Builders of car-body welding and assembly cells need a large six-axis robot arm, raised on a riser and complete with the lines to its tool and a gripper for body panels. It lifts a panel, carries it round to the next station and lets go. It also leaves its gripper in a stand and takes up other tools, some water-cooled, without anyone present. The builders bolt it into their own cells beside a control cabinet and lose production when it stands still, so a motor must come out without taking the arm down. This is a middle-priced product, compared closely with its rivals.

The maker is an iron foundry with machine and sheet-metal shops. Its gear hobs cut only full-depth 20° teeth, and its tumbling drum takes pieces up to 300 mm long.

| Need | Target or limit |
|---|---|
| Volume | 1,500 a year |
| Payload at the flange, gripper included | 210 kg |
| Panel | 50 kg, about 1 mm sheet; two 20 mm locating holes 1,014 mm apart; stays held if air fails |
| Reach, swing axis to wrist centre | 2,655 mm |
| Swing | ±185°, 120°/s |
| Shoulder and elbow speed | 105 and 110°/s |
| Wrist roll, bend, turn | ±360°, ±125°, ±360°; 140, 140, 220°/s |
| Mass without panel | at most 2,200 kg |
| Arm's mounting face | 600 mm above the floor |
| Floor fixing | within a 1,400 mm circle |
| Tool flange | ISO 9409-1-125-6-M10 |
| Gripper stand | 40 mm peg |
| Supplies | 400 V three-phase cabinet, 24 V with fieldbus, air at 6 bar, two water hoses |
| Protection | IP54 |

**Design reasoning**

**What the reach and payload ask**

The payload weighs 210 × 9.81 = 2.06 kN. I set the shoulder 312 mm ahead of the swing axis. The upper arm is 1,075 mm long, and the wrist centre is 1,280 mm along and 225 mm above the elbow, so √(1280² + 225²) = 1,300 mm from it. The upper arm leans forward 76° at most, and the reach is 312 + 1,075 × sin 76° + 1,300 = 2,655 mm.

Two cases size the main drives:

- **Elbow, forearm level:** 2.06 × 1.515 m = 3.1 kN m from the payload, and about 1.1 for forearm and wrist. Total 4.2 kN m.
- **Shoulder:** about 8.4 kN m at 40° of lean with the forearm level, and 10.5 at full lean.

The arm's own weights in these sums are estimates, to be confirmed by weighing.

**Where the weight goes**

| Choice | Alternative | At the brief's limits |
|---|---|---|
| Spring balancer behind the shoulder | None | 10.5 kN m at full lean, against 7.0 rated |
| | Counterweight at 0.5 m | The missing 3.5 kN m needs about 740 kg; the total passes 2,500 kg |
| Shoulder 312 mm forward | Shoulder on the swing axis | A forearm 312 mm longer adds 0.64 kN m at the elbow: 4.84 against 4.82, before its own extra weight. A longer upper arm takes the shoulder to about 7.4 |
| Wrist motors behind the elbow | Three 12 kg motors at the wrist | The elbow rises by 0.55 to about 4.75 kN m, with almost nothing left |
| Swing motor beside the axis | Motor on the axis | It blocks the 102 mm passage that nine cables and hoses need |

**A balancer that pulls hardest at full lean**

Three nested springs, of 20, 16 and 13 mm wire, pull a rod pinned to the upper arm. Together they give 64 N/mm. The pull is 5.7 kN with the arm upright and 19.6 kN at full lean, where the lever is 254 mm: 5.0 kN m. At 40° it is 9.9 kN × 203 mm = 2.0 kN m, so the shoulder drive holds about 6.4. The barrel swings on two 50 mm trunnions, between the turret and a bolted cheek.

**Six drives**

Torques allow 80% efficiency. Each reducer's main bearings also carry its joint.

| Axis | Ratio | Needed, kN m | Rated / peak, kN m | Motor at top speed |
|---|---|---|---|---|
| Swing | 186.5 | acceleration only | 4.5 / 13.4 | 3,730 rpm |
| Shoulder | 219 | 6.4 | 7.0 / 15.8 | 3,830 rpm |
| Elbow | 201 | 4.2 | 4.8 / 14.5 | 3,690 rpm |
| Roll | 158 | 1.0 | 1.5 / 4.6 | 3,690 rpm |
| Bend | 157 | 1.0 | 1.5 / 4.5 | 3,670 rpm |
| Turn | 101 | load 0.47 m off axis | 0.97 / 2.9 | 3,700 rpm |

All stay below the motors' 4,000 rpm. Roll and bend are taken with the load's centre 0.27 m beyond the flange: 2.06 × 0.505 = 1.0. At full reach the swing turns about 3,000 kg m², so its peak torque brings it to 120°/s in roughly half a second.

**Three shafts through one forearm**

The wrist motors drive two tubes and a shaft, one inside another. The outer tube turns the roll reducer, and the other two turn mitre gears in the wrist. The bend tube and the inner shaft slide on splines at the rear, so the wrist draws out as a unit. The splines have 20° full-depth teeth, which the hobs can cut on the shafts. The wrist pinions are 107.5 mm across and pass the 110 mm motor seats, so a motor comes out with its pinion on.

Bend torque reaches the hand through two 16 mm dowels 100 mm apart: 4.53 kN m / 0.1 m = 45 kN each at peak. Both must bear, so each pair of holes is reamed in one set-up to a position of 0.03 mm.

**Stopping a swing of more than one turn**

A fixed stop would limit the swing to less than a turn. A dog under the turret therefore pushes a pin 114 mm along a slot before the slot's end holds it. Peak drive torque puts about 50 kN on the pin, and about 420 MPa in its blade 80 mm above the pin's underside. The pin is toughened, and is meant to bend in a crash. At full speed and reach it must absorb ½ × 3,000 × 2.09² = 6.6 kJ; that has still to be worked out, and the blade thickened if it falls short. It draws out sideways with its block while the robot stands.

**Pieces and how they are made**

| Pieces | Material | Process |
|---|---|---|
| Base | cast iron | sand cast, milled |
| Turret, upper arm, cheek, barrel, wrist body, tilting housing, tilt arm | ductile iron | sand cast, milled |
| Forearm, motor plate, lantern | aluminium A356 | sand cast, milled |
| Spur gears | 16MnCr5 | turned, hobbed, case-hardened, ground |
| Wrist tubes and shafts | 42CrMo4 | turned or sawn, most of them ground; tubes welded from two lengths |
| Balancer rod; springs | hardened shaft steel; spring steel | sawn, milled, tapped; coiled, hardened, shot-peened |
| Riser | S235 | plate cut, rolled, welded; top faced afterwards |
| Stays, saddles, gripper blades | S235 | laser-cut, some bent |
| Gripper frame | S235 | 50 × 50 × 4 tube, sawn and welded |
| Gripper spacers; edge guide | aluminium 6061; acetal | sawn, drilled, milled; cut from sheet |

At 1,500 a year, patterns and core boxes pay and the hollow links come out in one piece. The castings get 1.5° of draft and mostly 4 mm of stock on machined faces. Aluminium keeps weight off the elbow; whether the iron foundry melts it or buys those castings is still to be settled. The elbow bracket is held to 300 mm so that it fits the drum.

Reducers, servo motors with brakes and encoders, bearings, seals, the tool changer, clamps and conduit are bought.

**Lines that survive the movement**

Cables and hoses coil loosely in the base, leaving 1.4 m to take the swing's twist, and rise through the hollow axis. The motor harness climbs the upper arm under a sheet guard, saddles and straps. Air, power with fieldbus, and two water hoses run in outside conduit. A spring box on the forearm pays out 300 mm of it. The water hoses have no joint inside the base.

**Holding the panel**

Two 20 mm pins on 40 mm strokes enter the panel's holes, and four toggle clamps shut on the sheet. A clamp gives at least 120 N m / 0.171 m = 700 N, and its toggle stays locked without air. The gripper weighs about 155 kg, which leaves 55 for the panel.

**Assembly and service**

The turret, swing reducer and base are joined first, because the turret's screws go in from below. They then go on the riser, against three pins. The shoulder drive, upper arm, balancer, forearm, wrist, wrist motors, lines and gripper follow. In service the turret lifts off with its reducer, whose case screws come out through a hole in the turret.

**Check against the brief**

The model below still lacks the joint locks, clearance at the panel pins and stand bush, and any freer run for the hoses. It can't be released without the first two; the hoses wait for the buyer's answer.

| Target | Verdict |
|---|---|
| 1,500 a year | Processes suit it; not costed, so the middle price is still open |
| 210 kg at the flange | Not shown. With the load's centre at the flange, on estimated weights: shoulder at 91%, elbow at 88% of rating. The gripper's frame lies 0.165 m further out, and a centre there adds 0.34 kN m: 96% and 95%. Weights and the loaded gripper's own centre to be measured before release; above the rating, the balancer or elbow drive must be stronger |
| Panel 50 kg | Not shown: 210 − 155 = 55 kg, but the 155 is an estimate with 5 kg to spare; the gripper must be weighed, and lightened if over |
| Panel's holes | Spacing met: 1,014 mm. Fit missed: two round 20 mm pins have no clearance in 20 mm holes; they must be turned smaller and one flattened, then tested |
| Held without air | Toggles lock; to be tested |
| Reach | Met: 2,655 mm |
| Swing | Met: ±185°, 120°/s; life of the twisted lines to be tested |
| Shoulder and elbow speed | Met for the short, fast part of a move; the motors hold rated torque continuously only at low speed |
| Wrist speeds; bend ±125° | Met by the drives; hose clearance to be tested |
| Roll and turn ±360° | Met by the bare arm; missed with the hoses fitted, which allow one turn for both together. Is that enough for the buyer? If not, a rotary feed-through at the tool flange would leave the conduit's turn to roll alone, but its price has to be worked out, the gripper must lose as much as it weighs, and its length comes off the 0.27 m that the load's centre may lie beyond the flange |
| Mass | Met: 1,965 kg, partly estimated |
| Mounting height | Met: 600 mm |
| Floor fixing | Met: 1,250 mm ring |
| Tool flange, supplies | Met: six M10 on 125 mm; connections for cabinet, 24 V with fieldbus, air and two water hoses |
| Stand peg | Missed as drawn: the bush's bore is 40 mm too, and must be opened to a running fit, then tested |
| Motor out with the arm in place | Each draws out alone with the arm propped; not met until the joint locks are sized and have held the loaded arm |
| Tools changed unattended | Automatic changer fitted; to be tested |
| IP54 | Gaskets, O-rings and lip seals fitted; to be tested |

**Trade-offs, and what stays open**

- With the wrist straight and the load level with the elbow, its centre may lie only about 0.27 m beyond the flange before the elbow passes its rating.
- Gear flanks need grinding after hardening, a step the shop has still to prove.
- The harness has only about 50 mm to spare at the shoulder's forward end.
- Parting lines, sawn tube ends and plates too long for the drum, such as the 448 mm conduit rail, are dressed by hand.
- Each axis's brake is inside its motor, so the arm must be propped before a motor is drawn out. A bolt-on lock must come with the arm for each joint that weight or the balancer can turn; the locks and their fixing points have to be sized, and add some machining to the castings.

design.py (build123d, millimetres) builds the pieces and their assembly, and ends with product, the parts list, where each made piece names the folder of its shop programs. Its other words: bodies: what moves as one, the first standing still; joins: how the copies of a body hold; joints: a tree, each at 0 in the pose drawn; stops: copies that meet at the end of a range; loops: pins that close a linkage; couples: gears, screws, belts and cables; followers: pushed along until they touch; springs: their two ends; cables: drawn only; order: each copy with the way it comes from, and how far; show: about six seconds of the product at work; stands: false if it is held, hung or bolted down; mounted: what a wall, door or bench holds; pushed: stays until it is moved on; yearly: how many are made in a year; spec: the ratings, loads, sizes and flows of such a product; drives: what moves each axis; tools: tool points with their payload; tolerances: datums, sizes and fits that matter, by piece. Part 1 of 6:

FILE: design.py
import math
from collections import defaultdict, namedtuple
from functools import cache

from build123d import *


# Every link is drawn about its own joint: x forward, y to the robot's left, z up.
X, Y, Z = Vector(1, 0, 0), Vector(0, 1, 0), Vector(0, 0, 1)
ORIGIN = Vector(0, 0, 0)

# Axes
RISER_H = 600
SHOULDER = Vector(312, 0, 670)  # J2 on the turret
ELBOW = Vector(0, 0, 1075)  # J3 on the upper arm
ROLL = Vector(0, 0, 225)  # J4 above the elbow
FOREARM_L = 1280  # elbow to wrist centre
HAND_L = 235  # wrist centre to tool flange

SWING, LEAN, FOLD, BEND, TWIST = 23, -31, 20.5, 75.5, -3

# Foundry and machine shop
IRON, GREY, CAST_ALU, ALU, SHEET_ALU, BRASS, POM = "ductile iron", "cast iron", "aluminium A356", "aluminium 6061-T6", "aluminium 5052-H32", "brass C360", "acetal (POM)"
MILD, C45, ALLOY, GEAR_STEEL, ROD_STEEL = "mild steel S235", "steel C45", "alloy steel 42CrMo4", "case-hardening steel 16MnCr5", "hardened shaft steel"
DRAFT = math.tan(math.radians(1.5))
STOCK = 4  # on the machined faces of castings
LEAD = 0.8  # lead-in chamfer of seats
EDGE_BREAK = 0.3  # on the cut edges that a hand meets
PLAY = 0.06  # off the diameter of a pilot
TIGHT = 0.03  # on the diameter of a pressed shaft, and off that of a bonded one
SNUG = 0.012  # interference at a ball bearing's seats, k5 and N7, and of a dowel
PITCH = {3: 0.5, 4: 0.7, 5: 0.8, 6: 1, 8: 1.25, 10: 1.5, 12: 1.75, 16: 2, 20: 2.5, 24: 3}
CLEAR = {3: 3.4, 4: 4.5, 5: 5.5, 6: 6.6, 8: 9, 10: 11, 12: 13.5, 16: 17.5, 20: 24}
HEAD = {3: (5.5, 2.5), 4: (7, 3), 5: (8.5, 4), 6: (10, 5), 8: (13, 6), 10: (16, 8), 12: (18, 10), 16: (24, 14), 20: (30, 17)}  # ISO 4762: head, key
KEYS = {15: (5, 5, 3), 17: (5, 5, 3), 24: (8, 7, 4), 35: (10, 8, 5), 45: (5, 5, 2.5)}  # DIN 6885 by shaft: width, height, depth; a low key on the roll tube
SHAFT_CLIP, BORE_CLIP, LARGE_CLIP = (1, 16.2, 2.3), (1.75, 42.5, 3.9), (2.5, 78, 6.6)  # DIN 471 17, DIN 472 40 and 75: thickness, groove, width
HUB_CLIP, HAND_CLIP = (2, 57, 5.8), (2.5, 97, 3.4)  # DIN 471 60, and the snap ring SB 95 of a roller bearing, which takes no thrust

# A set of holes starts at "points" on a face that looks along "way". kind: drilled, reamed, tapped, tapped through.
Holes = namedtuple("Holes", "points way d depth kind pitch", defaults=("drilled", None))
# A seat is a round cut with its floor at "at", open along "way" for "high". Inside "bore" there is nothing to cut. A "fit" is finished and has a lead-in.
Seat = namedtuple("Seat", "at way d high bore fit", defaults=(0, False))
# A flat is a faced pad: "long" along "along", "wide" across.
Flat = namedtuple("Flat", "at way along long wide high", defaults=(2 * STOCK,))
# A slot for a dowel of diameter d opens at "at" along "way", and is SLOT_FLOAT longer each way along "along".
Slot = namedtuple("Slot", "at way along d depth")
SLOT_FLOAT = 1
# A strip of sheet follows "path" (the corners of its mid-plane in the side view), from y0 to y1.
Strip = namedtuple("Strip", "path t y0 y1")


def plan(z):
    return Plane.XY.offset(z)


def side(y):
    return Plane.XZ.offset(-y)


def front(x):
    return Plane.YZ.offset(x)


def facing(at, way):
    """The plane through at that looks along way; its own x is up, or forward if it lies level."""
    return Plane(at, x_dir=X if abs(way.Z) > 0.9 else Z - way * way.Z, z_dir=way)


def ring(at, way, r, angles, first=0):
    """Points on a circle: so many at even steps, or at the given angles."""
    angles = [360 * k / angles for k in range(angles)] if isinstance(angles, int) else angles
    return [facing(at, way).from_local_coords(Vector(r, 0, 0).rotate(Axis.Z, first + a)) for a in angles]


def grid(xs, ys, zs):
    return [Vector(x, y, z) for x in xs for y in ys for z in zs]


def above(holes, thick, shift=ORIGIN, past=0):
    """The clearance holes in a piece of that thickness which lies on these tapped ones."""
    return Holes([p + holes.way * thick + shift for p in holes.points], holes.way, CLEAR[holes.d], thick + past)


def outline(points, plane):
    """A closed outline through (u, v) or (u, v, corner radius)."""
    with BuildSketch(plane, mode=Mode.PRIVATE) as sketch:
        Polygon(*[p[:2] for p in points], align=None)
        for u, v, *radius in points:
            if radius:
                fillet(sketch.vertices().sort_by_distance((u, v, 0))[0], radius[0])
    return sketch.sketch


def belt(circles, plane, inset=0):
    """The outline of a belt laid anticlockwise round circles (u, v, radius); a negative radius is a hollow."""
    circles = [(Vector(u, v), r - inset) for u, v, r in circles]
    pairs = list(zip(circles, circles[1:] + circles[:1]))
    leaves = [math.atan2((b - a).Y, (b - a).X) - math.acos((p - q) / (b - a).length) for (a, p), (b, q) in pairs]
    with BuildSketch(plane, mode=Mode.PRIVATE) as sketch:
        with BuildLine():
            for k, ((a, p), (b, q)) in enumerate(pairs):
                wrap = (leaves[k] - leaves[k - 1]) % math.copysign(math.tau, p)
                ways = [Vector(math.cos(t), math.sin(t)) for t in (leaves[k - 1], leaves[k - 1] + wrap / 2, leaves[k])]
                ThreePointArc(*[a + w * p for w in ways])
                Line(a + ways[2] * p, b + ways[2] * q)
        make_face()
    return sketch.sketch


def tangent(first, second, y, along):
    """The plane on a belt's straight between two circles of the side view, so far along it."""
    (a, p), (b, q) = ((Vector(x, y, z), r) for x, z, r in (first, second))
    way = (b - a).normalized().rotate(Axis.Y, math.degrees(math.acos((p - q) / (b - a).length)))
    return Plane(a + way * p + way.cross(Y) * along, x_dir=way.cross(Y), z_dir=way)


def oblong(u0, u1, v0, v1, r):
    return [(u0 + r, v0 + r, r), (u1 - r, v0 + r, r), (u1 - r, v1 - r, r), (u0 + r, v1 - r, r)]


def drafted(circles, view, start, end, parting=None, edge=0):
    """A belt's outline drawn from start to end, widest at the parting; its ends away from the parting are rounded."""
    parting = start if parting is None else parting
    with BuildPart(mode=Mode.PRIVATE) as block:
        loft([belt(circles, view(h), abs(h - parting) * DRAFT) for h in sorted({start, parting, end})], ruled=True)
        if edge:
            fillet([e for h in {start, end} - {parting} for e in block.edges() if abs(view(h).to_local_coords(e.center()).Z) < 0.01], edge)
    return block.part


def turned(profile, at=ORIGIN, way=Z, mode=Mode.ADD):
    """Revolves (radius, height) about way through at."""
    across = facing(at, way).x_dir
    return revolve(outline(profile, Plane(at, x_dir=across, z_dir=across.cross(way))), Axis(at, way), mode=mode)


def peg(at, way, d, long, mode=Mode.ADD):
    return turned([(0, 0), (d / 2, 0), (d / 2, long), (0, long)], at, way, mode)


def boss(at, way, d, sunk):
    """A cast boss with its face at at."""
    return turned([(0, -sunk), (d / 2 + sunk / 5, -sunk), (d / 2, 0), (0, 0)], at, way)


def slab(circles, view, start, end, mode=Mode.ADD):
    return extrude(belt(circles, view(start)), abs(end - start), dir=(view(end).origin - view(start).origin).normalized(), mode=mode)


def brick(x0, x1, y0, y1, z0, z1, mode=Mode.ADD):
    with Locations(((x0 + x1) / 2, (y0 + y1) / 2, (z0 + z1) / 2)):
        return Box(abs(x1 - x0), abs(y1 - y0), abs(z1 - z0), mode=mode)


def core_hole(holes):
    """Diameter and full depth of the hole that is drilled for a tap."""
    pitch = holes.pitch or PITCH[holes.d]
    return round(holes.d - pitch + 0.01, 1), holes.depth + 2 * pitch


def cutters(cut):
    """What a flat, a slot, a seat or a set of holes takes away."""
    with BuildPart(mode=Mode.PRIVATE) as tool:
        if isinstance(cut, Flat):
            brick(-cut.long / 2, cut.long / 2, -cut.wide / 2, cut.wide / 2, 0, cut.high)
            planes = [Plane(cut.at, x_dir=cut.along, z_dir=cut.way)]
        elif isinstance(cut, Slot):
            slab([(s * SLOT_FLOAT, 0, cut.d / 2) for s in (-1, 1)], plan, 0, -cut.depth)
            planes = [Plane(cut.at, x_dir=cut.along, z_dir=cut.way)]
        elif isinstance(cut, Seat):
            r, h = cut.d / 2, cut.high
            turned([(0, 0), (r, 0), *([(r, h - LEAD), (r + 2 * LEAD, h + LEAD), (0, h + LEAD)] if cut.fit else [(r, h), (0, h)])])
            planes = [facing(cut.at, cut.way)]
        else:
            end = [(0, -cut.depth)]
            if cut.kind == "tapped":
                d, deep = core_hole(cut)
                end = [(d / 2, -cut.depth), (d / 2, -deep), (0, -deep - d / 2 * math.tan(math.radians(20)))]
            turned([(0, 0), (cut.d / 2, 0), (cut.d / 2, -cut.depth), *end])
            planes = [facing(p, cut.way) for p in cut.points]
    return [plane.location * tool.part.solid() for plane in planes]


def machine(*cuts):
    """Takes flats, slots and seats, then holes, off the piece being built. A dictionary holds the cuts by set-up."""
    cuts = [c for cut in cuts for c in (sum(cut.values(), []) if isinstance(cut, dict) else [cut])]
    faces = [[cut] for cut in cuts if isinstance(cut, (Flat, Slot)) or isinstance(cut, Seat) and cut.bore]
    spots = [cut for cut in cuts if isinstance(cut, Seat) and not cut.bore]
    for group in filter(None, [*faces, spots, [cut for cut in cuts if isinstance(cut, Holes)]]):
        add([tool for cut in group for tool in cutters(cut)], mode=Mode.SUBTRACT)


def spot_faces(holes, d, high=STOCK):
    return [Seat(p, holes.way, d, high) for p in holes.points]


def hole_and_slot(dowels):
    """For two dowels that are tight in the other piece: a hole, and a slot that points at it and takes up the scatter of their distance"""
    first, second = dowels.points
    return [dowels._replace(points=[first]), Slot(second, dowels.way, (second - first).normalized(), dowels.d, dowels.depth)]


def radial(centre, way, r, angle, *sizes):
    """A hole in the rim of a round about way."""
    point, = ring(centre, way, r, (angle,))
    return Holes([point], (point - centre).normalized(), *sizes)


def grease_way(nipple, deep):
    return Holes(nipple.points, nipple.way, 8, deep)


# Two-stage cycloidal reducers
Reducer = namedtuple("Reducer", "ratio flange_d flange_t body_d long spigot_d spigot_l back pilot_d bore case_screw case_r case_count out_screw out_rings")
J1_GROUPS, J2_GROUPS, J3_GROUPS = (90, 210, 330), (84, 204, 324), (52, 172, 292)
J1_RV = Reducer(37.3, 484, 46, 412, 70, 390, 70, 0, 300, 152, 16, 223, 24, 16, ((166, tuple(g + 18 * k - 27 for g in J1_GROUPS for k in range(4)), 0),))
J2_RV = Reducer(219, 388, 30, 338, 82, 296, 36, 8, 220, 60, 12, 181, 24, 12, ((157, tuple(g + 10 * k - 35 for g in J2_GROUPS for k in range(8)), 0), (138, tuple(g + 20 * k - 20 for g in J2_GROUPS for k in range(3)), 0)))
J3_RV = Reducer(201, 360, 28, 316, 100, 258, 6, 32, 200, 60, 10, 169, 24, 10, ((147, tuple(g + 10 * k - 35 for g in J3_GROUPS for k in range(8)), 0), (130, tuple(g + 10 * k - 10 for g in J3_GROUPS for k in range(3)), 0)))
J4_RV = Reducer(81, 234, 42, 184, 55, 170, 25, 8, 100, 60, 8, 104, 16, 10, ((78, 12, 15),))
J5_RV = Reducer(86, 210, 30, 164, 50, 136, 8, 6, 80, 40, 8, 93, 16, 10, ((68, 12, 15),))
J6_RV = Reducer(101, 184, 38, 146, 53, 120, 8, 6, 70, 30, 8, 82, 12, 8, ((51, 12, 15),))
PILOT_H = 5  # of the pilot on a carrier
OUT_THREAD = 24  # depth of a carrier's threads
# Marks on both sides of each joint meet at its zero, and tell the encoder which turn of the motor it is in
ZERO_ANGLE, ZERO_DIMPLE, ZERO_NOTCH = {J1_RV: 47, J2_RV: 98, J3_RV: 315, J4_RV: 90, J5_RV: 90, J6_RV: 270}, (3, 1.5), 1
OVERRUN = 1  # degrees from each end of a main axis's range to its hard stop
SHOULDER_ENDS, ELBOW_ENDS = (-60, 76), (-150, 79)


def case_holes(rv, at, way):
    return Holes(ring(at, way, rv.case_r, rv.case_count, 180 / rv.case_count), way, rv.case_screw, 2 * rv.case_screw, "tapped")


def out_holes(rv, at, way):
    return Holes([p for circle in rv.out_rings for p in ring(at, way, *circle)], way, rv.out_screw, OUT_THREAD, "tapped")


def pilot_seat(rv, face, way, bore=0, deep=PILOT_H + 1):
    """The recess for a carrier's pilot, in a face that looks along way."""
    return Seat(face - way * deep, way, rv.pilot_d, deep, bore, True)


# AC servo motors
Motor = namedtuple("Motor", "square flange_t long cap_d cap_l pilot_d shaft_d shaft_l collar key_l screw screw_r ring_d")
LARGE = Motor(174, 18, 230, 124, 55, 114.3, 35, 70, 10, 40, 12, 100, 124)
LONG = LARGE._replace(long=272)
SMALL = Motor(130, 12, 168, 96, 42, 110, 24, 49, 16, 25, 8, 72.5, 114)


def motor_holes(motor, at, way, turn=0, deep=None, kind="tapped"):
    return Holes(ring(at, way, motor.screw_r, 4, 45 + turn), way, motor.screw, deep or 2 * motor.screw, kind)


def motor_seat(motor, at, way, bore):
    return Seat(at - way * (PILOT_H + 3), way, motor.pilot_d, PILOT_H + 3, bore, True)


# Base
BASE_H, BASE_R, BASE_WALL = 220, 301, 17
FOOT_H, FOOT = 42, (170, 352, 150, 330)
BASE_REAR, BASE_BOX_W = -510, 205
PANEL_Z = 106
BASE_WINDOW = oblong(-165, 165, 32, 180, 15)
BASE_BOLTS = Holes(grid((-318, 318), (-222, 222), (FOOT_H,)) + grid((-232, 232), (-296, 296), (FOOT_H,)), Z, CLEAR[20], FOOT_H)
EYE_HOLES = Holes(grid((-305, 305), (-290, 290), (FOOT_H,)), Z, 20, FOOT_H, "tapped through")
J1_CASE_HOLES = case_holes(J1_RV, Z * BASE_H, Z)
PANEL_HOLES = Holes(grid((BASE_REAR,), (-182, -61, 61, 182), (PANEL_Z - 90, PANEL_Z + 90)) + grid((BASE_REAR,), (-182, 182), (PANEL_Z,)), -X, 6, 12, "tapped")
BASE_PAD_HOLES = Holes(grid((-466,), (BASE_BOX_W + 6,), (80, 140)), Y, 12, 16, "tapped")
BOX_HOLES = Holes(grid((-470, -340), (60,), (BASE_H - 4,)), Z, 8, 12, "tapped")
DRAIN = Holes([Vector(0, 260, 186)], Y, 12, 16, "tapped", 1.5)
DRAIN_WAY = Holes(DRAIN.points, Y, 8, 72)  # to the swing reducer's grease outlet
BASE_FLOOR_X, BASE_FLOOR_T = -350, 14  # a floor shuts the wiring room where it overhangs the riser
EARTH_HOLES = Holes(grid((-470,), (60, 85), (46,)), -X, 5, 12, "tapped")  # in a bare face
DATUM_X, DATUM_Y = FOOT[1] - 3, FOOT[3] - 3  # milled edges of the front feet, which stand against the riser's pins
STOP_SEAT, STOP_BLOCK = Vector(-265, 0, 190), (-60, 22, -132, 132, 0, 66)
STOP_BLOCK_HOLES = Holes([STOP_SEAT + Vector(-43, y) for y in (-80, 80)], Z, 20, 40, "tapped through")
BASE_CUTS = {
    "under": [Flat(Vector(-80, 0, 0), -Z, X, 890, 680),
              *[Flat(Vector(x, y, FOOT_H + STOCK), -Z, along, 210, 22, FOOT_H + STOCK) for x, y, along in ((DATUM_X + 11, -240, Y), (DATUM_X + 11, 240, Y), (260, DATUM_Y + 11, X))]],
    "top": [Seat(Z * BASE_H, Z, 520, 2 * STOCK, J1_RV.spigot_d - 2 * STOCK), Seat(Z * (BASE_H - 52), Z, J1_RV.spigot_d, 52, J1_RV.spigot_d - 2 * STOCK, True), *spot_faces(BASE_BOLTS, 42), *spot_faces(EYE_HOLES, 42),
            *spot_faces(BOX_HOLES, 42), Flat(STOP_SEAT - X * 19.5, Z, Y, 400, 84, BASE_H + STOCK - STOP_SEAT.Z), J1_CASE_HOLES, BASE_BOLTS, EYE_HOLES, BOX_HOLES, STOP_BLOCK_HOLES],
    "rear": [Flat(Vector(BASE_REAR, 0, PANEL_Z), -X, Y, 430, 227, STOCK + 1), Flat(sum(EARTH_HOLES.points, ORIGIN) / 2, -X, Y, 80, 22, STOCK), PANEL_HOLES, EARTH_HOLES],
    "left": [Flat(Vector(-466, BASE_BOX_W + 6, 80), Y, Z, 180, 60), BASE_PAD_HOLES, *spot_faces(DRAIN, 24, 20), DRAIN_WAY, DRAIN]}


@cache
def base_skin():
    with BuildPart() as skin:
        turned([(0, -STOCK), (BASE_R, -STOCK), (BASE_R - 4, 138, 150), (246, BASE_H + STOCK), (0, BASE_H + STOCK)])
        for sx in (-1, 1):
            for sy in (-1, 1):
                add(drafted(oblong(*sorted(sx * x for x in FOOT[:2]), *sorted(sy * y for y in FOOT[2:]), 30), plan, -STOCK, FOOT_H + 2, edge=4))
        for y in (-172, 172):
            add(drafted(oblong(200, 346, y - 14, y + 14, 12), plan, -STOCK, 96, edge=8))  # ribs of the front feet
        add(drafted(oblong(-330, -150, -178, 178, 20), plan, -STOCK, 168, edge=8))
        add(drafted(oblong(-335, -200, -115, 115, 20), plan, -STOCK, 208, edge=8))
        add(drafted(oblong(-450, -295, -187, 187, 22), plan, -STOCK, 211, edge=8))
        add(drafted(oblong(BASE_REAR - 3 * STOCK, -422, -BASE_BOX_W, BASE_BOX_W, 14), plan, -STOCK, 214, edge=6))
        add(drafted(oblong(-492, -440, 170, BASE_BOX_W + 13, 9), plan, -STOCK, 162, edge=3))
        brick(BASE_REAR - 20, BASE_REAR - STOCK, -250, 250, -20, 250, Mode.SUBTRACT)
        for p in BOX_HOLES.points:
            boss(p + Z * 3, Z, 30, 12)
    return skin.part


@cache
def base_room():
    bore = J1_RV.spigot_d / 2 - STOCK
    with BuildPart() as room:
        turned([(0, -STOCK), (BASE_R - BASE_WALL, -STOCK), (BASE_R - BASE_WALL - 4, 125, 60), (240, 168, 15), (bore, 170), (bore, BASE_H + STOCK), (0, BASE_H + STOCK)])
        add(drafted(oblong(-366, -180, -160, 160, 20), plan, -STOCK, 150, edge=10))
        add(drafted(oblong(BASE_REAR + 18, -338, -169, 169, 20), plan, -STOCK, 194, edge=10))
        slab(BASE_WINDOW, front, BASE_REAR + 30, BASE_REAR - 40)
        brick(BASE_REAR, BASE_FLOOR_X, -BASE_BOX_W, BASE_BOX_W, -STOCK, BASE_FLOOR_T, Mode.SUBTRACT)
        (x, y0, z), (_, y1, _) = EARTH_HOLES.points
        add(drafted(oblong(x - 3, x + 22, y0 - 14, y1 + 14, 5), plan, BASE_FLOOR_T, z + 9), mode=Mode.SUBTRACT)
    return room.part


def make_base():
    with BuildPart() as base:
        add(base_skin())
        add(base_room(), mode=Mode.SUBTRACT)
        machine(BASE_CUTS)
    return base.part


# Turret
TURRET_Z, TURRET_R, DISC_TOP, DECK_Z = BASE_H + J1_RV.long, 302, 346, 376
SHOULDER_R, RING_Y, J2_CASE_Y = 212, 98, 70
J1_MOTOR, J2_MOTOR = Vector(0, -165, 440), SHOULDER - Y * 50
BALANCER_Y, BARREL_HALF = 178, 158
TRUNNION = Vector(-340, BALANCER_Y, 676)
TRUNNION_D, BUSH_D, BUSH_L, CHEEK_T = 50, 55, 40, 42
CHEEK_Y, INNER_CHEEK_Y = BALANCER_Y + BARREL_HALF + 0.5, BALANCER_Y - BARREL_HALF - 0.5
TUBE_D = 110
TOWER = [(DISC_TOP - 6, 86, 284, -128, 62), (420, 98, 352, -85, 60), (490, 112, 416, -42, 58), (600, 135, 478, -14, 56)]  # z, x0, x1, y0, y1
# Lugs for the shoulder's buffers
REAR_LUG, FRONT_LUG = [(122, 646, 26), (8, 660, 14), (140, 570, 22)], [(576, 515, 14), (468, 560, 26), (436, 500, 22)]
STOP_Y, STOP_SCREWS, BUFFER_T = 71, (-28, -12), 12
STOP_FACES = [Plane(tangent(*REAR_LUG[:2], STOP_Y, 72).location * Rot(0, 0, 180)), tangent(*FRONT_LUG[:2], STOP_Y, 42)]
STOP_HOLES = [Holes([face.from_local_coords((x, 0, 0)) for x in STOP_SCREWS], face.z_dir, 6, 11, "tapped") for face in STOP_FACES]
STOP_GROOVE, DOG_HALF = (222, 293, DISC_TOP - 18), 12  # the swing's stop pin runs in the groove, and a dog across it meets the pin
STOP_GATE_ANGLE, STOP_GATE_HALF = 235, 50  # through this gap in the groove's rim the pin is drawn out with its block
PINION_WELL, PINION_WELL_Z = 80, 350  # the swing pinion's bearing floats in it
SERVICE_HOLE = Seat(ring(Z * (DISC_TOP + 1), Z, J1_RV.case_r, (225,))[0], -Z, 32, DISC_TOP + 1 - TURRET_Z)  # the swing reducer's case screws come out through it
J1_OUT_HOLES = out_holes(J1_RV, Z * TURRET_Z, Z)._replace(way=-Z, depth=24)
J2_CASE_HOLES = case_holes(J2_RV, SHOULDER + Y * J2_CASE_Y, Y)
CHEEK_HOLES = Holes(grid((89, 62, 35, -188, -215, -242), (CHEEK_Y,), (384,)), Y, 16, 30, "tapped")
CHEEK_DOWELS = Holes(grid((0, -150), (CHEEK_Y,), (378,)), Y, 10, 12, "reamed")
INNER_CAP_AT = Vector(TRUNNION.X, INNER_CHEEK_Y - CHEEK_T, TRUNNION.Z)
TURRET_NIPPLES = [Holes([Vector(-70, 90, DECK_Z)], Z, 10, 10, "tapped", 1), Holes([J2_MOTOR + Z * 108], -Y, 10, 10, "tapped", 1)]


def cap_holes(at, way):
    return Holes(ring(at, way, 39, 4, 45), way, 6, 12, "tapped")


TURRET_CUTS = {
    "under": [Seat(Z * TURRET_Z, -Z, 432, STOCK + 1, 290), pilot_seat(J1_RV, Z * TURRET_Z, -Z, 290), Seat(Z * (DECK_Z + 1), -Z, TUBE_D, 37, TUBE_D - 2 * STOCK, True), SERVICE_HOLE, J1_OUT_HOLES],
    "left": [Seat(SHOULDER + Y * RING_Y, Y, 2 * SHOULDER_R + 8, STOCK + 1, 376), Seat(SHOULDER + Y * J2_CASE_Y, Y, 376, STOCK + 1, 304),
             Seat(SHOULDER + Y * J2_CASE_Y, Y, J2_RV.flange_d, RING_Y - J2_CASE_Y, 376, True), J2_CASE_HOLES,
             Seat(INNER_CAP_AT + Y * CHEEK_T, Y, 116, 2 * STOCK, BUSH_D - 2 * STOCK), Seat(INNER_CAP_AT - Y * (STOCK + 1), Y, BUSH_D, CHEEK_T + STOCK + 1, BUSH_D - 2 * STOCK, True),
             Flat(Vector(-68, CHEEK_Y, 376), Y, X, 410, 70), CHEEK_HOLES, CHEEK_DOWELS, Flat(Vector(290, 64, 418), Y, Z, 68, 56), Holes(grid((290,), (64,), (406, 436)), Y, 8, 12, "tapped")],
    "right": [Seat(J2_MOTOR, -Y, 270, 2 * STOCK, 100), motor_seat(LARGE, J2_MOTOR, -Y, 100), motor_holes(LARGE, J2_MOTOR, -Y), Seat(INNER_CAP_AT, -Y, 116, 2 * STOCK, BUSH_D), cap_holes(INNER_CAP_AT, -Y),
              grease_way(TURRET_NIPPLES[1], 72), TURRET_NIPPLES[1]],
    "top": [Flat(J1_MOTOR, Z, Y, 190, 186), motor_seat(LARGE, J1_MOTOR, Z, 68), Seat(Vector(0, J1_MOTOR.Y, PINION_WELL_Z), Z, PINION_WELL + TIGHT, J1_MOTOR.Z - PILOT_H - 3 - PINION_WELL_Z, 68, True),
            motor_holes(LARGE, J1_MOTOR, Z), grease_way(TURRET_NIPPLES[0], 38), TURRET_NIPPLES[0]]}
ZERO_TAB = (293, 299, -19, 19)
TURRET_MARKS = [radial(Z * (TURRET_Z - 4), Z, ZERO_TAB[1], ZERO_ANGLE[J1_RV], *ZERO_DIMPLE), radial(SHOULDER + Y * (RING_Y - 8), Y, SHOULDER_R, ZERO_ANGLE[J2_RV], *ZERO_DIMPLE)]


@cache
def turret_skin():
    with BuildPart() as skin:
        turned([(0, TURRET_Z - STOCK), (210, TURRET_Z - STOCK), (213, TURRET_Z + 1), (TURRET_R - 2, TURRET_Z + 1, 4), (TURRET_R, DISC_TOP), (0, DISC_TOP)])
        add(drafted([(250, 30, 46), (170, 175, 54), (104, CHEEK_Y - 26, 22), (-238, CHEEK_Y - 26, 22), (-250, -10, 46), (0, -60, 40)], plan, DISC_TOP, DECK_Z, edge=8))
        add(drafted(oblong(150, 290, 92, 250, 16), plan, DECK_Z + 1, DECK_Z - 10), mode=Mode.SUBTRACT)  # room for the upper arm's crank
        add(drafted(oblong(-266, 130, CHEEK_Y - 54, CHEEK_Y + STOCK, 10), plan, DISC_TOP, 406, edge=6))  # beam for the outer cheek
        add(drafted(oblong(-91, 91, J1_MOTOR.Y - 91, J1_MOTOR.Y + 91, 20), plan, DISC_TOP, J1_MOTOR.Z + STOCK))
        loft([belt(oblong(*row[1:], 22), plan(row[0])) for row in TOWER])
        turned([(0, J2_MOTOR.Y - STOCK), (128, J2_MOTOR.Y - STOCK), (134, -22, 10), (SHOULDER_R, -2, 14), (SHOULDER_R, RING_Y + STOCK), (0, RING_Y + STOCK)], SHOULDER, Y)
        for lug in (REAR_LUG, FRONT_LUG):
            add(drafted(lug, side, STOP_Y - 25, STOP_Y + 25, STOP_Y, 4))
        with Locations(Pos(SHOULDER) * Rot(0, 42, 0)):
            add(drafted(oblong(-22, 22, SHOULDER_R - 12, SHOULDER_R + 7, 3), side, 52, 92, 72))  # pad on the ring
        add(drafted(oblong(272, 308, 392, 448, 6), side, 50, 67))
        add(drafted([(-150, 384, 30), (TRUNNION.X, TRUNNION.Z, 64), (-500, 400, -215), (-256, 380, 28)], side, INNER_CHEEK_Y - CHEEK_T + 3, INNER_CHEEK_Y - 3, -1, 6))
        boss(INNER_CAP_AT + Y * (CHEEK_T + STOCK), Y, 102, 12)
        boss(INNER_CAP_AT - Y * STOCK, -Y, 102, 12)
        r0, r1, top = STOP_GROOVE
        turned([(r0, TURRET_Z), (r1, TURRET_Z), (r1 - 2, top, 8), (r0 + 2, top, 8)], mode=Mode.SUBTRACT)
        add(drafted(oblong(r0 - 4, r1 + 3, -DOG_HALF - 1, DOG_HALF + 1, 2), plan, top + 1, TURRET_Z + 1))
        with Locations(Rot(0, 0, STOP_GATE_ANGLE)):
            add(drafted(oblong(r1 - 30, TURRET_R + 20, -STOP_GATE_HALF, STOP_GATE_HALF, 4), plan, TURRET_Z, top - 3), mode=Mode.SUBTRACT)
        with Locations(Rot(0, 0, ZERO_ANGLE[J1_RV])):
            add(drafted(oblong(*ZERO_TAB, 2), plan, TURRET_Z + 6, TURRET_Z - 9))
    return skin.part


@cache
def turret_rooms():
    """Gear room, motor well, the tower's hollow with its window, and the trunnion's hole."""
    with BuildPart() as gears:
        turned([(0, TURRET_Z - STOCK), (146, TURRET_Z - STOCK), (145, DECK_Z - 36, 4), (TUBE_D / 2 - STOCK, DECK_Z - 36), (TUBE_D / 2 - STOCK, DECK_Z), (0, DECK_Z)])
        peg(J1_MOTOR + Z * STOCK, -Z, 70, J1_MOTOR.Z - TURRET_Z + 2 * STOCK)
    with BuildPart() as rest:
        loft([belt(oblong(*row[1:], 12), plan(row[0])) for row in [(360, 108, 278, -96, 42), (420, 116, 328, -64, 40), (490, 130, 394, -24, 34), (580, 149, 444, -1, 32)]])
        peg(SHOULDER - Y * 100, Y, 340, 200, Mode.SUBTRACT)
        rim = J2_RV.flange_d / 2 - STOCK
        turned([(0, -60), (52, -60), (52, -28), (80, -28, 6), (84, 8, 10), (152, 26, 6), (153, J2_CASE_Y + STOCK), (rim, J2_CASE_Y + STOCK), (rim, 110), (0, 110)], SHOULDER, Y)
        slab(oblong(-52, 14, 366, 412, 10), front, 260, 370)
        peg(INNER_CAP_AT - Y * 10, Y, BUSH_D - 2 * STOCK, CHEEK_T + 20)
    return gears.part, rest.part


def make_turret():
    with BuildPart() as turret:
        add(turret_skin())
        add(turret_rooms(), mode=Mode.SUBTRACT)
        machine(TURRET_CUTS, *STOP_HOLES, *TURRET_MARKS)
    return turret.part


# Outer cheek of the balancer
CHEEK_FACE = CHEEK_Y + CHEEK_T
OUTER_CAP_AT = Vector(TRUNNION.X, CHEEK_FACE, TRUNNION.Z)
CHEEK = [(110, 362, 16), (92, 482, 24), (TRUNNION.X, TRUNNION.Z, 62), (-640, 370, -362), (-246, 366, 20)]
CHEEK_PADS = [oblong(14, 110, 364, 404, 6), oblong(-260, -168, 364, 404, 6), oblong(-20, 60, 448, 484, 6), oblong(-166, -78, 486, 522, 6)]
RAIL_HOLES = Holes(grid((0, 40), (CHEEK_FACE,), (466,)) + grid((-97, -147), (CHEEK_FACE,), (504,)), Y, 12, 20, "tapped")
CHEEK_CUTS = {
    "inner": [Flat(Vector(-70, CHEEK_Y, 378), -Y, X, 410, 76), Seat(OUTER_CAP_AT - Y * CHEEK_T, -Y, 116, 2 * STOCK), Seat(OUTER_CAP_AT + Y, -Y, BUSH_D, CHEEK_T + 1, 0, True),
              *hole_and_slot(CHEEK_DOWELS._replace(way=-Y))],
    "outer": [Flat(Vector(-75, CHEEK_FACE, 442), Y, X, 390, 176), Seat(OUTER_CAP_AT, Y, 116, 2 * STOCK), above(CHEEK_HOLES, CHEEK_T), RAIL_HOLES, cap_holes(OUTER_CAP_AT, Y)]}


@cache
def cheek_skin():
    with BuildPart() as skin:
        add(drafted(CHEEK, side, CHEEK_Y + 6, CHEEK_FACE - 4, edge=9))
        add(drafted(oblong(-258, 118, 350, 408, 14), side, CHEEK_Y + 6, CHEEK_Y - STOCK))
        for pad in CHEEK_PADS:
            add(drafted(pad, side, CHEEK_FACE - 20, CHEEK_FACE + STOCK))
        boss(OUTER_CAP_AT + Y * STOCK, Y, 100, 12)
        boss(OUTER_CAP_AT - Y * (CHEEK_T + STOCK), -Y, 100, 12)
    return skin.part


def make_cheek():
    with BuildPart() as cheek:
        add(cheek_skin())
        machine(CHEEK_CUTS)
    return cheek.part


# Upper arm
ARM_PARTING, ARM_FACE, ARM_WALL, ARM_EDGE = 176, 290, 14, 15
J2_OUT_Y, J2_WEB = J2_CASE_Y + J2_RV.long, 36
J3_CASE_Y = 115
J3_OUT_Y, J3_WEB = J3_CASE_Y + J3_RV.long, 35
CRANK = Vector(-254, BALANCER_Y, -22)  # the balancer's pin
PIN_D, PIN_L, FORK_HALF, LUG_FACE, ARM_INNER = 40, 106, 24, 238, 104
ARM_SIDE = [(0, 0, 214), (1400, 330, -1200), (0, ELBOW.Z, 190), (-420, 760, -320), (-350, 360, -250), (CRANK.X, CRANK.Z, 62), (-310, -280, -195)]
ARM_BELLY = [(146, 790, 300), (119, 590, 400), (46, 344, 80)]
ARM_FRONT = [(ARM_INNER, -260), (240, -260), (240, 30, 200), (ARM_FACE, 205, 120), (ARM_FACE, 975, 60), (324, 1065, 120), (324, 1300), (146, 1300), *ARM_BELLY, (46, 288, 30), (ARM_INNER, 248, 20)]
ARM_ROOM_SIDE = [(160, 190, 20), (154, 930, 20), (0, ELBOW.Z, -180), (-78, 880, 20), (-420, 760, -336), (-350, 360, -266), (-92, 236, 20), (10, 120, -130)]
ARM_ROOM_FRONT = [(120, 150), (256, 150), (ARM_FACE - ARM_WALL, 215), (ARM_FACE - ARM_WALL, 980), (161, 980), (161, 790), (133, 586), (61, 342), (61, 300), (120, 258)]
SHOULDER_CUP = [(0, 0, 189), (10, 120, 116)]
ELBOW_CUP_R = 162
RIM_PAD, RIM_PAD_AT, RIM_PAD_Y = oblong(-18, 18, 176, 197, 5), Pos(ELBOW) * Rot(0, 64, 0), (274, 304)  # on the elbow cup
DRESS_X, PAD_Y = 40, ARM_FACE + 5  # line of the harness and conduit
SADDLE_Z, SADDLE_SPAN, SADDLE_FEET = (330, 880), 88, ((-72, 72), (36,))
GUARD_Z, GUARD_SPAN, GUARD_PITCH = 640, 48, 210
SADDLE_HOLES = Holes(grid((DRESS_X - SADDLE_SPAN, DRESS_X + SADDLE_SPAN), (PAD_Y,), sorted(z - foot for z, feet in zip(SADDLE_Z, SADDLE_FEET) for foot in feet)), Y, 12, 20, "tapped through")
GUARD_HOLES = Holes(grid((DRESS_X - GUARD_SPAN, DRESS_X + GUARD_SPAN), (PAD_Y,), (GUARD_Z - GUARD_PITCH / 2, GUARD_Z + GUARD_PITCH / 2)), Y, 8, 20, "tapped through")
SPARE_HOLES = Holes([Vector(140, PAD_Y, 945), Vector(-100, PAD_Y, 915)], Y, 10, 10, "tapped")
ARM_PLUG = Holes([Vector(0, J2_OUT_Y + J2_WEB, 84)], Y, 12, 30, "tapped through", 1.5)
ELBOW_PLUG = Holes([ELBOW + Vector(-50, J3_OUT_Y + J3_WEB - 14, -50)], Y, 12, 16, "tapped through", 1.5)  # the elbow reducer's grease outlet
SHOULDER_STAY_HOLES = Holes([Vector(x, PAD_Y, z) for x, z in ((-81, 337), (-85, 312), (-91, 288))], Y, 6, 10, "tapped")
ELBOW_STAY_HOLES = Holes([Vector(76, PAD_Y, 914), Vector(4, PAD_Y, 896)], Y, 6, 10, "tapped")
ARM_MARKS = [radial(Y * (ARM_INNER + 20), Y, 213, ZERO_ANGLE[J2_RV], *ZERO_DIMPLE), radial(ELBOW + Y * (ARM_PARTING - 10), Y, 190, ZERO_ANGLE[J3_RV], *ZERO_DIMPLE)]
# Strikers on the inner face meet the shoulder's buffers flat
STRIKERS = [(Rot(0, -end - s * OVERRUN, 0) * Pos(-SHOULDER) * face.location * Pos(0, 0, BUFFER_T), reach) for end, s, face, reach in zip(SHOULDER_ENDS, (-1, 1), STOP_FACES, (-14, -38))]
# A lug below the elbow carries two bumpers, which meet a horn at each end of a rib on the forearm. Angles are from upright.
BUMPER_L, BUMPER_W, BUMPER_T, BUMPER_SCREWS = 130, 32, 30, (-45, 45)
ELBOW_STOP_R, ELBOW_RIB, BUMPER_Y = (194, 194 + BUMPER_L), (-22, 65), (142, 128)
ELBOW_LUGS = [(Pos(ELBOW) * Rot(0, end + rib + s * OVERRUN, 0), s, y) for end, rib, s, y in zip(ELBOW_ENDS, ELBOW_RIB, (-1, 1), BUMPER_Y)]
LUG_T, LUG_WEB = 40, [(-45, 195, 3), (-45, 318, 3), (-174, 266, 3), (-86, 178, 3)]
HORN_T, HORN_ROOT_Y, HORN_RUN_OUT = 38, 45, (295, 410)  # the front horn runs out into the forearm's side
# A recess in the arm's rear edge lets the taller horn in
HORN_WAY = [(3 - BUMPER_T, 190, 4), (0, 0, -185), (156, 113, 4), (156, ELBOW_STOP_R[1] + 16, 4), (3 - BUMPER_T, ELBOW_STOP_R[1] + 16, 4)]
HORN_WAY_Y = BUMPER_Y[0] + BUMPER_W / 2 + 3
BUMPER_FACES = [Plane(place * facing(Vector(s * BUMPER_T, y, sum(ELBOW_STOP_R) / 2), Vector(-s, -DRAFT, 0).normalized()).location) for place, s, y in ELBOW_LUGS]
BUMPER_HOLES = [Holes([face.from_local_coords((x, 0, 0)) for x in BUMPER_SCREWS], face.z_dir, 6, 11, "tapped") for face in BUMPER_FACES]
# The hollow's core stands on two prints in the outer wall, under the guard and the lower saddle. Two more hold it down through the inner wall, and their windows get covers
CORE_SLOTS = [oblong(DRESS_X - 36, DRESS_X + 36, 300, 400, 30), oblong(DRESS_X - 24, DRESS_X + 24, GUARD_Z - 85, GUARD_Z + 85, 22)]
CORE_WINDOW_D, CORE_WINDOW_X, CORE_SCREW_R = 90, 80, 57
CORE_WINDOWS = [facing(Vector(CORE_WINDOW_X, (a[0] + b[0]) / 2, (a[1] + b[1]) / 2), Vector(0, b[1] - a[1], a[0] - b[0]).normalized()) for a, b in zip(ARM_BELLY, ARM_BELLY[1:])]
CORE_COVER_HOLES = [Holes(ring(face.origin, face.z_dir, CORE_SCREW_R, 4, 45), face.z_dir, 6, 16, "tapped through") for face in CORE_WINDOWS]
PIN_HOLES = Holes(ring(Vector(CRANK.X, LUG_FACE, CRANK.Z), Y, 32, 4, 45), Y, 6, 12, "tapped")
ARM_CUTS = {
    "inner": [Seat(Y * J2_OUT_Y, -Y, J2_RV.body_d + 8, STOCK, J2_RV.pilot_d - 12), pilot_seat(J2_RV, Y * J2_OUT_Y, -Y, J2_RV.pilot_d - 20),
              Seat(ELBOW + Y * J3_OUT_Y, -Y, J3_RV.body_d + 4, STOCK, J3_RV.pilot_d - 12), pilot_seat(J3_RV, ELBOW + Y * J3_OUT_Y, -Y, J3_RV.pilot_d - 20)],
    "outer": [Seat(Y * (J2_OUT_Y + J2_WEB), Y, 356, STOCK + 1, 230), Seat(ELBOW + Y * (J3_OUT_Y + J3_WEB), Y, 316, STOCK, 210), *spot_faces(ARM_PLUG, 34),
              Seat(Vector(CRANK.X, LUG_FACE, CRANK.Z), Y, 88, STOCK, PIN_D - 2 * STOCK), Seat(Vector(CRANK.X, LUG_FACE - PIN_L - 1, CRANK.Z), Y, PIN_D, PIN_L + 1, PIN_D - 2 * STOCK, True),
              *spot_faces(SADDLE_HOLES, 34), *spot_faces(GUARD_HOLES, 34), *spot_faces(SPARE_HOLES, 34), above(out_holes(J2_RV, Y * J2_OUT_Y, Y), J2_WEB), above(out_holes(J3_RV, ELBOW + Y * J3_OUT_Y, Y), J3_WEB),
              *spot_faces(SHOULDER_STAY_HOLES, 32), *spot_faces(ELBOW_STAY_HOLES, 32), *spot_faces(ELBOW_PLUG, 32),
              SADDLE_HOLES, GUARD_HOLES, SPARE_HOLES, SHOULDER_STAY_HOLES, ELBOW_STAY_HOLES, ARM_PLUG, ELBOW_PLUG, PIN_HOLES]}


@cache
def upper_arm_skin():
    with BuildPart() as skin:
        add(drafted(ARM_SIDE, side, 20, 340, ARM_PARTING))
        extrude(outline(ARM_FRONT, front(-400)), 800, dir=X, mode=Mode.INTERSECT)
        flanks = [e for f in skin.faces() if abs(f.normal_at().Y) < 0.1 for e in f.edges()]
        fillet([e for e in flanks if flanks.count(e) == 1], ARM_EDGE)
        for p in SADDLE_HOLES.points + GUARD_HOLES.points + SPARE_HOLES.points:
            boss(p + Y * 3, Y, 32, 14)
        for p in SHOULDER_STAY_HOLES.points + ELBOW_STAY_HOLES.points:
            boss(p + Y * 3, Y, 16, 16)
        for p in ring(Y * 245, Y, 196, (109, 254)):
            boss(p, Y, 24, 12)
        with Locations(RIM_PAD_AT):
            add(drafted(RIM_PAD, side, *RIM_PAD_Y, sum(RIM_PAD_Y) / 2, 3))
        for place, reach in STRIKERS:
            corners = [(place * Pos(u, 0, v)).position for u, v, _ in oblong(reach, 36, -1, 44, 6)]
            corners = corners[::1 if (corners[1] - corners[0]).cross(corners[2] - corners[1]).Y < 0 else -1]
            add(drafted([(p.X, p.Z, 6) for p in corners], side, ARM_INNER + 10, STOP_Y - 20))
        with Locations(ELBOW_LUGS[0][0]):
            add(drafted(HORN_WAY, side, ARM_INNER, HORN_WAY_Y), mode=Mode.SUBTRACT)
            add(drafted(LUG_WEB, side, ARM_PARTING, BUMPER_Y[1] + 2))
        for place, s, y in ELBOW_LUGS:
            root = BUMPER_T - (ARM_PARTING - y) * DRAFT
            with Locations(place):
                add(drafted(oblong(*sorted((s * root, s * (root + LUG_T))), ELBOW_STOP_R[0] - 3, ELBOW_STOP_R[1] + 3, 3), side, ARM_PARTING, y - BUMPER_W / 2))
        for at, rv, face, r in ((ORIGIN, J2_RV, J2_OUT_Y, 194), (ELBOW, J3_RV, J3_OUT_Y, 165)):  # skirts over the reducers
            dish = rv.pilot_d / 2 - STOCK
            turned([(0, ARM_INNER - 2), (r + 3, ARM_INNER - 2), (r, face - STOCK, 4), (dish, face - STOCK), (dish - 4, face + 8), (0, face + 8)], at, Y, Mode.SUBTRACT)
    return skin.part


@cache
def upper_arm_rooms():
    """The hollow with its slots and windows, the two cups, and the fork for the balancer's eye."""
    with BuildPart() as room:
        slab(ARM_ROOM_SIDE, side, 40, 300)
        extrude(outline(ARM_ROOM_FRONT, front(-200)), 400, dir=X, mode=Mode.INTERSECT)
        with Locations(ELBOW_LUGS[0][0]):
            add(drafted([(x, z, r + ARM_WALL) for x, z, r in HORN_WAY], side, ARM_INNER, HORN_WAY_Y + ARM_WALL), mode=Mode.SUBTRACT)
        for slot in CORE_SLOTS:
            add(drafted(slot, side, ARM_FACE - 2 * ARM_WALL, ARM_FACE + 45))
        for face in CORE_WINDOWS:
            turned([(0, -60), (CORE_WINDOW_D / 2 - 2, -60), (CORE_WINDOW_D / 2 + 1, 35), (0, 35)], face.origin, Y)
    with BuildPart() as cups:
        add(drafted(SHOULDER_CUP, side, 330, J2_OUT_Y + J2_WEB + 3, edge=6))
        floor = J2_OUT_Y + J2_WEB
        turned([(0, floor - 3), (28, floor - 3, 3), (33, floor - 10, 3), (116, floor - 10, 5), (123, floor + STOCK), (0, floor + STOCK)], ORIGIN, Y)
        turned([(0, -16), (17, -16), (13, 2), (0, 2)], ARM_PLUG.points[0], Y, Mode.SUBTRACT)
        floor = J3_OUT_Y + J3_WEB
        turned([(0, floor - 12), (104, floor - 12, 6), (112, floor + 3), (ELBOW_CUP_R, floor + 3, 3), (ELBOW_CUP_R + 3, 330), (0, 330)], ELBOW, Y)
        slab(oblong(-45, 75, 204, 250, 16), plan, 200, 270)
    with BuildPart() as fork:
        brick(-360, -211, BALANCER_Y - FORK_HALF, BALANCER_Y + FORK_HALF, -170, 170)
        peg(Vector(CRANK.X, ARM_INNER, CRANK.Z), Y, PIN_D - 2 * STOCK, 136)
    return room.part, cups.part, fork.part


def make_upper_arm():
    with BuildPart() as arm:
        add(upper_arm_skin())
        add(upper_arm_rooms(), mode=Mode.SUBTRACT)
        machine(ARM_CUTS, *BUMPER_HOLES, *CORE_COVER_HOLES, *ARM_MARKS)
    return arm.part


# Forearm. Rows: x, radius of the back, y and z of the crease, z of the keel
FOREARM_END, FOREARM_REAR, FOREARM_WALL, ELBOW_R = 950, -148, 13, 185
FOREARM = [(-100, 108, 92, 60, 20), (-20, 110, 94, -60, -95), (60, 111, 95, -90, -122), (150, 112, 97, -48, -82), (260, 112, 98, 28, -12), (380, 113, 100, 98, 54), (480, 114, 102, 144, 94), (580, 115, 104, 170, 112),
           (700, 116, 106, 184, 116), (830, 117, 109, 189, 112), (FOREARM_END + 6, 118, 112, 188, 107)]
# Each pinion passes its motor's seat, and the roll pinion passes the smaller bend wheel, so each motor draws out alone
WRIST_MODULE, PINION_TEETH, WHEEL_TEETH, PINION_ANGLES, MOTOR_TURN = 2.5, 41, (80, 75), (31, 84), 30
J4_MOTOR, J5_MOTOR = (ring(ROLL, X, WRIST_MODULE * (PINION_TEETH + teeth) / 2, (angle,))[0] for teeth, angle in zip(WHEEL_TEETH, PINION_ANGLES))
WHEEL_ROOM_R, WHEEL_SCREW_R, WHEEL_CASE_R = 107, 115, 123
J4_SEAL, J4_SEAL_X = (50, 65, 8), -56
GEAR_WALL_X, GEAR_FACE_X = -84, -90  # the roll tube's bearing, and the wall's face behind its circlip
MOTOR_WELL = J3_RV.spigot_d - 2 * STOCK
BOX_PAD_X, BOX_PAD_Z = (130, 368), 348
ELBOW_RIB_SECTION = [(195, 100), (219, 100), (217, 141, 3), (197, 141, 3)]


def gear_case(wheel, pinion, reach=1.0):
    return [(0, ROLL.Z, wheel)] + [(p.Y * reach, ROLL.Z + (p.Z - ROLL.Z) * reach, pinion) for p in (J4_MOTOR, J5_MOTOR)]


ALU_THREAD = 25  # the reducers' screws bear on more than two diameters of it
J3_CASE_HOLES = case_holes(J3_RV, Y * J3_CASE_Y, Y)._replace(depth=ALU_THREAD)
J4_CASE_HOLES = case_holes(J4_RV, ROLL + X * FOREARM_END, X)._replace(depth=ALU_THREAD)
GEAR_COVER_HOLES = Holes(ring(ROLL + X * FOREARM_REAR, X, WHEEL_SCREW_R, (160, 215, 265, 320)) + ring(J4_MOTOR + X * FOREARM_REAR, X, 78, (-30, 60)) + ring(J5_MOTOR + X * FOREARM_REAR, X, 78, (60, 150)), -X, 8, 18, "tapped")
GEAR_COVER_DOWELS = Holes(ring(ROLL + X * FOREARM_REAR, X, WHEEL_SCREW_R, (175, 305)), -X, 6, 10, "reamed")
BOX_PAD_HOLES = Holes(grid(BOX_PAD_X, (-45, 45), (BOX_PAD_Z,)), Z, 10, 20, "tapped")
STAY_HOLES = Holes([Vector(182, 120, 168), Vector(154, 120, 204)], Y, 10, 24, "tapped through")

FOREARM_CUTS = {
    "left": [Seat(Y * J3_CASE_Y, Y, 2 * ELBOW_R + 4, 3 * STOCK, MOTOR_WELL), Seat(Y * (J3_CASE_Y - 8), Y, J3_RV.spigot_d, 8, MOTOR_WELL, True), J3_CASE_HOLES, *spot_faces(STAY_HOLES, 38), STAY_HOLES],
    "front": [Seat(ROLL + X * FOREARM_END, X, 250, 2 * STOCK, J4_RV.spigot_d - 2 * STOCK), Seat(ROLL + X * (FOREARM_END - 27), X, J4_RV.spigot_d, 27, J4_RV.spigot_d - 2 * STOCK, True), J4_CASE_HOLES],
    "rear": [Flat(Vector(FOREARM_REAR, -55, 279), -X, Y, 370, 338, 12), Seat(ROLL + X * FOREARM_REAR, -X, 2 * WHEEL_CASE_R + 6, 12, 2 * WHEEL_SCREW_R), Seat(ROLL + X * GEAR_FACE_X, -X, 96, 2 * STOCK, 52),
             Seat(ROLL + X * (GEAR_WALL_X + 16), -X, 75, GEAR_WALL_X + 16 - GEAR_FACE_X, 52, True), Seat(ROLL + X * J4_SEAL_X, -X, J4_SEAL[1], J4_SEAL_X - GEAR_WALL_X - 16, 52, True), GEAR_COVER_HOLES, GEAR_COVER_DOWELS],
    "top": [*[Flat(Vector(x, 0, BOX_PAD_Z), Z, Y, 150, 60) for x in BOX_PAD_X], BOX_PAD_HOLES]}


def forearm_section(x, back, y, z, keel, wall=0):
    back, y, z, keel = back - wall, y - wall, z + wall / 2, keel + wall * 1.2
    with BuildSketch(front(x), mode=Mode.PRIVATE) as section:
        with BuildLine():
            ThreePointArc((back, ROLL.Z), (0, ROLL.Z + back), (-back, ROLL.Z))
            TangentArc((-back, ROLL.Z), (-y, z), tangent=(0, -1))
            ThreePointArc((-y, z), (0, keel), (y, z))
            TangentArc((back, ROLL.Z), (y, z), tangent=(0, -1))
        make_face()
    return section.sketch


@cache
def forearm_skin():
    with BuildPart() as skin:
        loft([forearm_section(*row) for row in FOREARM])
        turned([(0, -104), (152, -104, 14), (ELBOW_R - 1, -30, 80), (ELBOW_R, 0), (ELBOW_R - 3, J3_CASE_Y + STOCK), (0, J3_CASE_Y + STOCK)], ORIGIN, Y)
        loft([belt(gear_case(WHEEL_CASE_R, 88), front(FOREARM_REAR - STOCK)), belt(gear_case(WHEEL_CASE_R - 5, 87), front(-72)), belt(gear_case(104, 70, 0.3), front(30))], ruled=True)
        for x in BOX_PAD_X:
            add(drafted(oblong(x - 24, x + 24, 290, BOX_PAD_Z + STOCK, 6), side, -66, 66, 0, 3))
        add(drafted([(356, 196, 6), (192, 240, 8), (134, 202, 8), (182, 138, 8)], side, 102, 117, edge=3))  # rib that runs out from the stay's bosses
        for p in STAY_HOLES.points:
            boss(p + Y * 3, Y, 30, 16)
        rib = outline(ELBOW_RIB_SECTION, Plane(ORIGIN, x_dir=Z.rotate(Axis.Y, ELBOW_RIB[0] + 2), z_dir=-X.rotate(Axis.Y, ELBOW_RIB[0] + 2)))
        revolve(rib, Axis.Y, ELBOW_RIB[1] - ELBOW_RIB[0] - 4)
        for angle, (_, s, y) in zip(ELBOW_RIB, ELBOW_LUGS):
            root, top, (full, gone) = (y - HORN_ROOT_Y) * DRAFT, y + BUMPER_W / 2 - 1, HORN_RUN_OUT
            with BuildPart(mode=Mode.PRIVATE) as horn:
                add(drafted(oblong(*sorted((s * root, s * (root - HORN_T))), ELBOW_STOP_R[0] - 3, gone if s > 0 else ELBOW_STOP_R[1] + 3, 5), side, HORN_ROOT_Y, top))
                if s > 0:
                    split(bisect_by=Plane((0, top, full), z_dir=(0, gone - full, BUMPER_W + 6)), keep=Keep.BOTTOM)
            with Locations(Rot(0, angle, 0)):
                add(horn.part)
    return skin.part


@cache
def forearm_rooms():
    """The hollow from the gear room to the roll reducer, and the well for the elbow motor"""
    wall = FOREARM_WALL
    with BuildPart() as room:
        loft([forearm_section(*row, wall) for row in FOREARM])
        loft([belt(gear_case(95, 62), front(-72)), belt(gear_case(86, 45, 0.3), front(30))], ruled=True)
        brick(-72, FOREARM_END - 36, -250, 150, -200, 450, Mode.INTERSECT)
        turned([(0, -80), (50, -80), (44, -52, 5), (0, -52)], ROLL, X, Mode.SUBTRACT)
        turned([(0, -70), (152, -70, 6), (ELBOW_R - wall, -20, 40), (ELBOW_R - wall - 3, J3_CASE_Y - 35, 6), (0, J3_CASE_Y - 35)], ORIGIN, Y)
        peg(-Y * 150, Y, MOTOR_WELL + 2 * wall, 300, Mode.SUBTRACT)
        peg(Y * (J3_CASE_Y - 36), Y, 2 * ELBOW_R, 60, Mode.SUBTRACT)
        brick(-ELBOW_R, -72, -ELBOW_R, ELBOW_R, ROLL.Z - WHEEL_CASE_R - 10, ROLL.Z, Mode.SUBTRACT)  # the oil bath's floor
        slab(gear_case(WHEEL_ROOM_R, 68), front, FOREARM_REAR - STOCK, GEAR_FACE_X - STOCK)
        peg(ROLL + X * (GEAR_FACE_X - 10), X, 54, 66)
        peg(ROLL + X * (FOREARM_END - 40), X, J4_RV.spigot_d - 2 * STOCK, 50)
    with BuildPart() as well:
        peg(-Y * 125, Y, MOTOR_WELL, 250)
    return room.part, well.part


def make_forearm():
    with BuildPart() as forearm:
        add(forearm_skin())
        add(forearm_rooms(), mode=Mode.SUBTRACT)
        machine(FOREARM_CUTS)
        peg(ROLL + X * GEAR_WALL_X, -X, LARGE_CLIP[1], LARGE_CLIP[0] + 0.1, Mode.SUBTRACT)
    return forearm.part


# Wrist body, about the wrist centre
J4_OUT_X, WRIST_FLANGE_T = FOREARM_END + J4_RV.long - FOREARM_L, 30
NECK_R, KNUCKLE_R, WRIST_FLANGE_R = 52, 74, 102
J5_CASE_Y, HUB_Y, HUB_D = -72, 77, 60 + SNUG
# The hub carries the hand's second bearing, and behind it a lip seal, on a hardened sleeve, shuts the oil in. The rollers take 18 kN at the roll drive's peak, of their static 44
HUB_SEAL, HUB_SEAL_Y, HUB_BEARING_D, HUB_BEARING_Y, HUB_CLIP_Y = (70, 85, 8), 80, 95, 90, 108
CROSS_BEARING_Y, CROSS_SPAN, HUB_END = 52, 43, 113
CARTRIDGE_D, CARTRIDGE_SEAT = 70, 13
J5_CASE_HOLES = case_holes(J5_RV, Y * J5_CASE_Y, -Y)
WRIST_SCREW_FACE = [(67, 0), (WRIST_FLANGE_R + 5, 0), (WRIST_FLANGE_R + 5, 8), (67, 8)]
NECK_PLUG = Holes([Vector(-170, 2 - NECK_R, 0)], -Y, 12, 14, "tapped through", 1.5)  # oil level of the mitre gears
WRIST_CUTS = {
    "rear": [Seat(X * J4_OUT_X, -X, 214, 2 * STOCK, 60), pilot_seat(J4_RV, X * J4_OUT_X, -X, 60, CARTRIDGE_SEAT), Seat(X * (J4_OUT_X + 52), -X, CARTRIDGE_D, 52 - CARTRIDGE_SEAT, 60, True),
             Holes(out_holes(J4_RV, X * J4_OUT_X, X).points, -X, CLEAR[10], WRIST_FLANGE_T)],
    "right": [Seat(Y * J5_CASE_Y, -Y, 220, 2 * STOCK, 126), Seat(Y * (J5_CASE_Y + 10), -Y, J5_RV.spigot_d, 10, 126, True), *spot_faces(NECK_PLUG, 22), J5_CASE_HOLES, NECK_PLUG],
    "left": [Seat(Y * HUB_END, Y, 80, 2 * STOCK, 30), Seat(Y * CROSS_BEARING_Y, Y, 40, HUB_END - CROSS_BEARING_Y, 30, True)]}
CLIP_Y = CROSS_BEARING_Y + CROSS_SPAN + 12
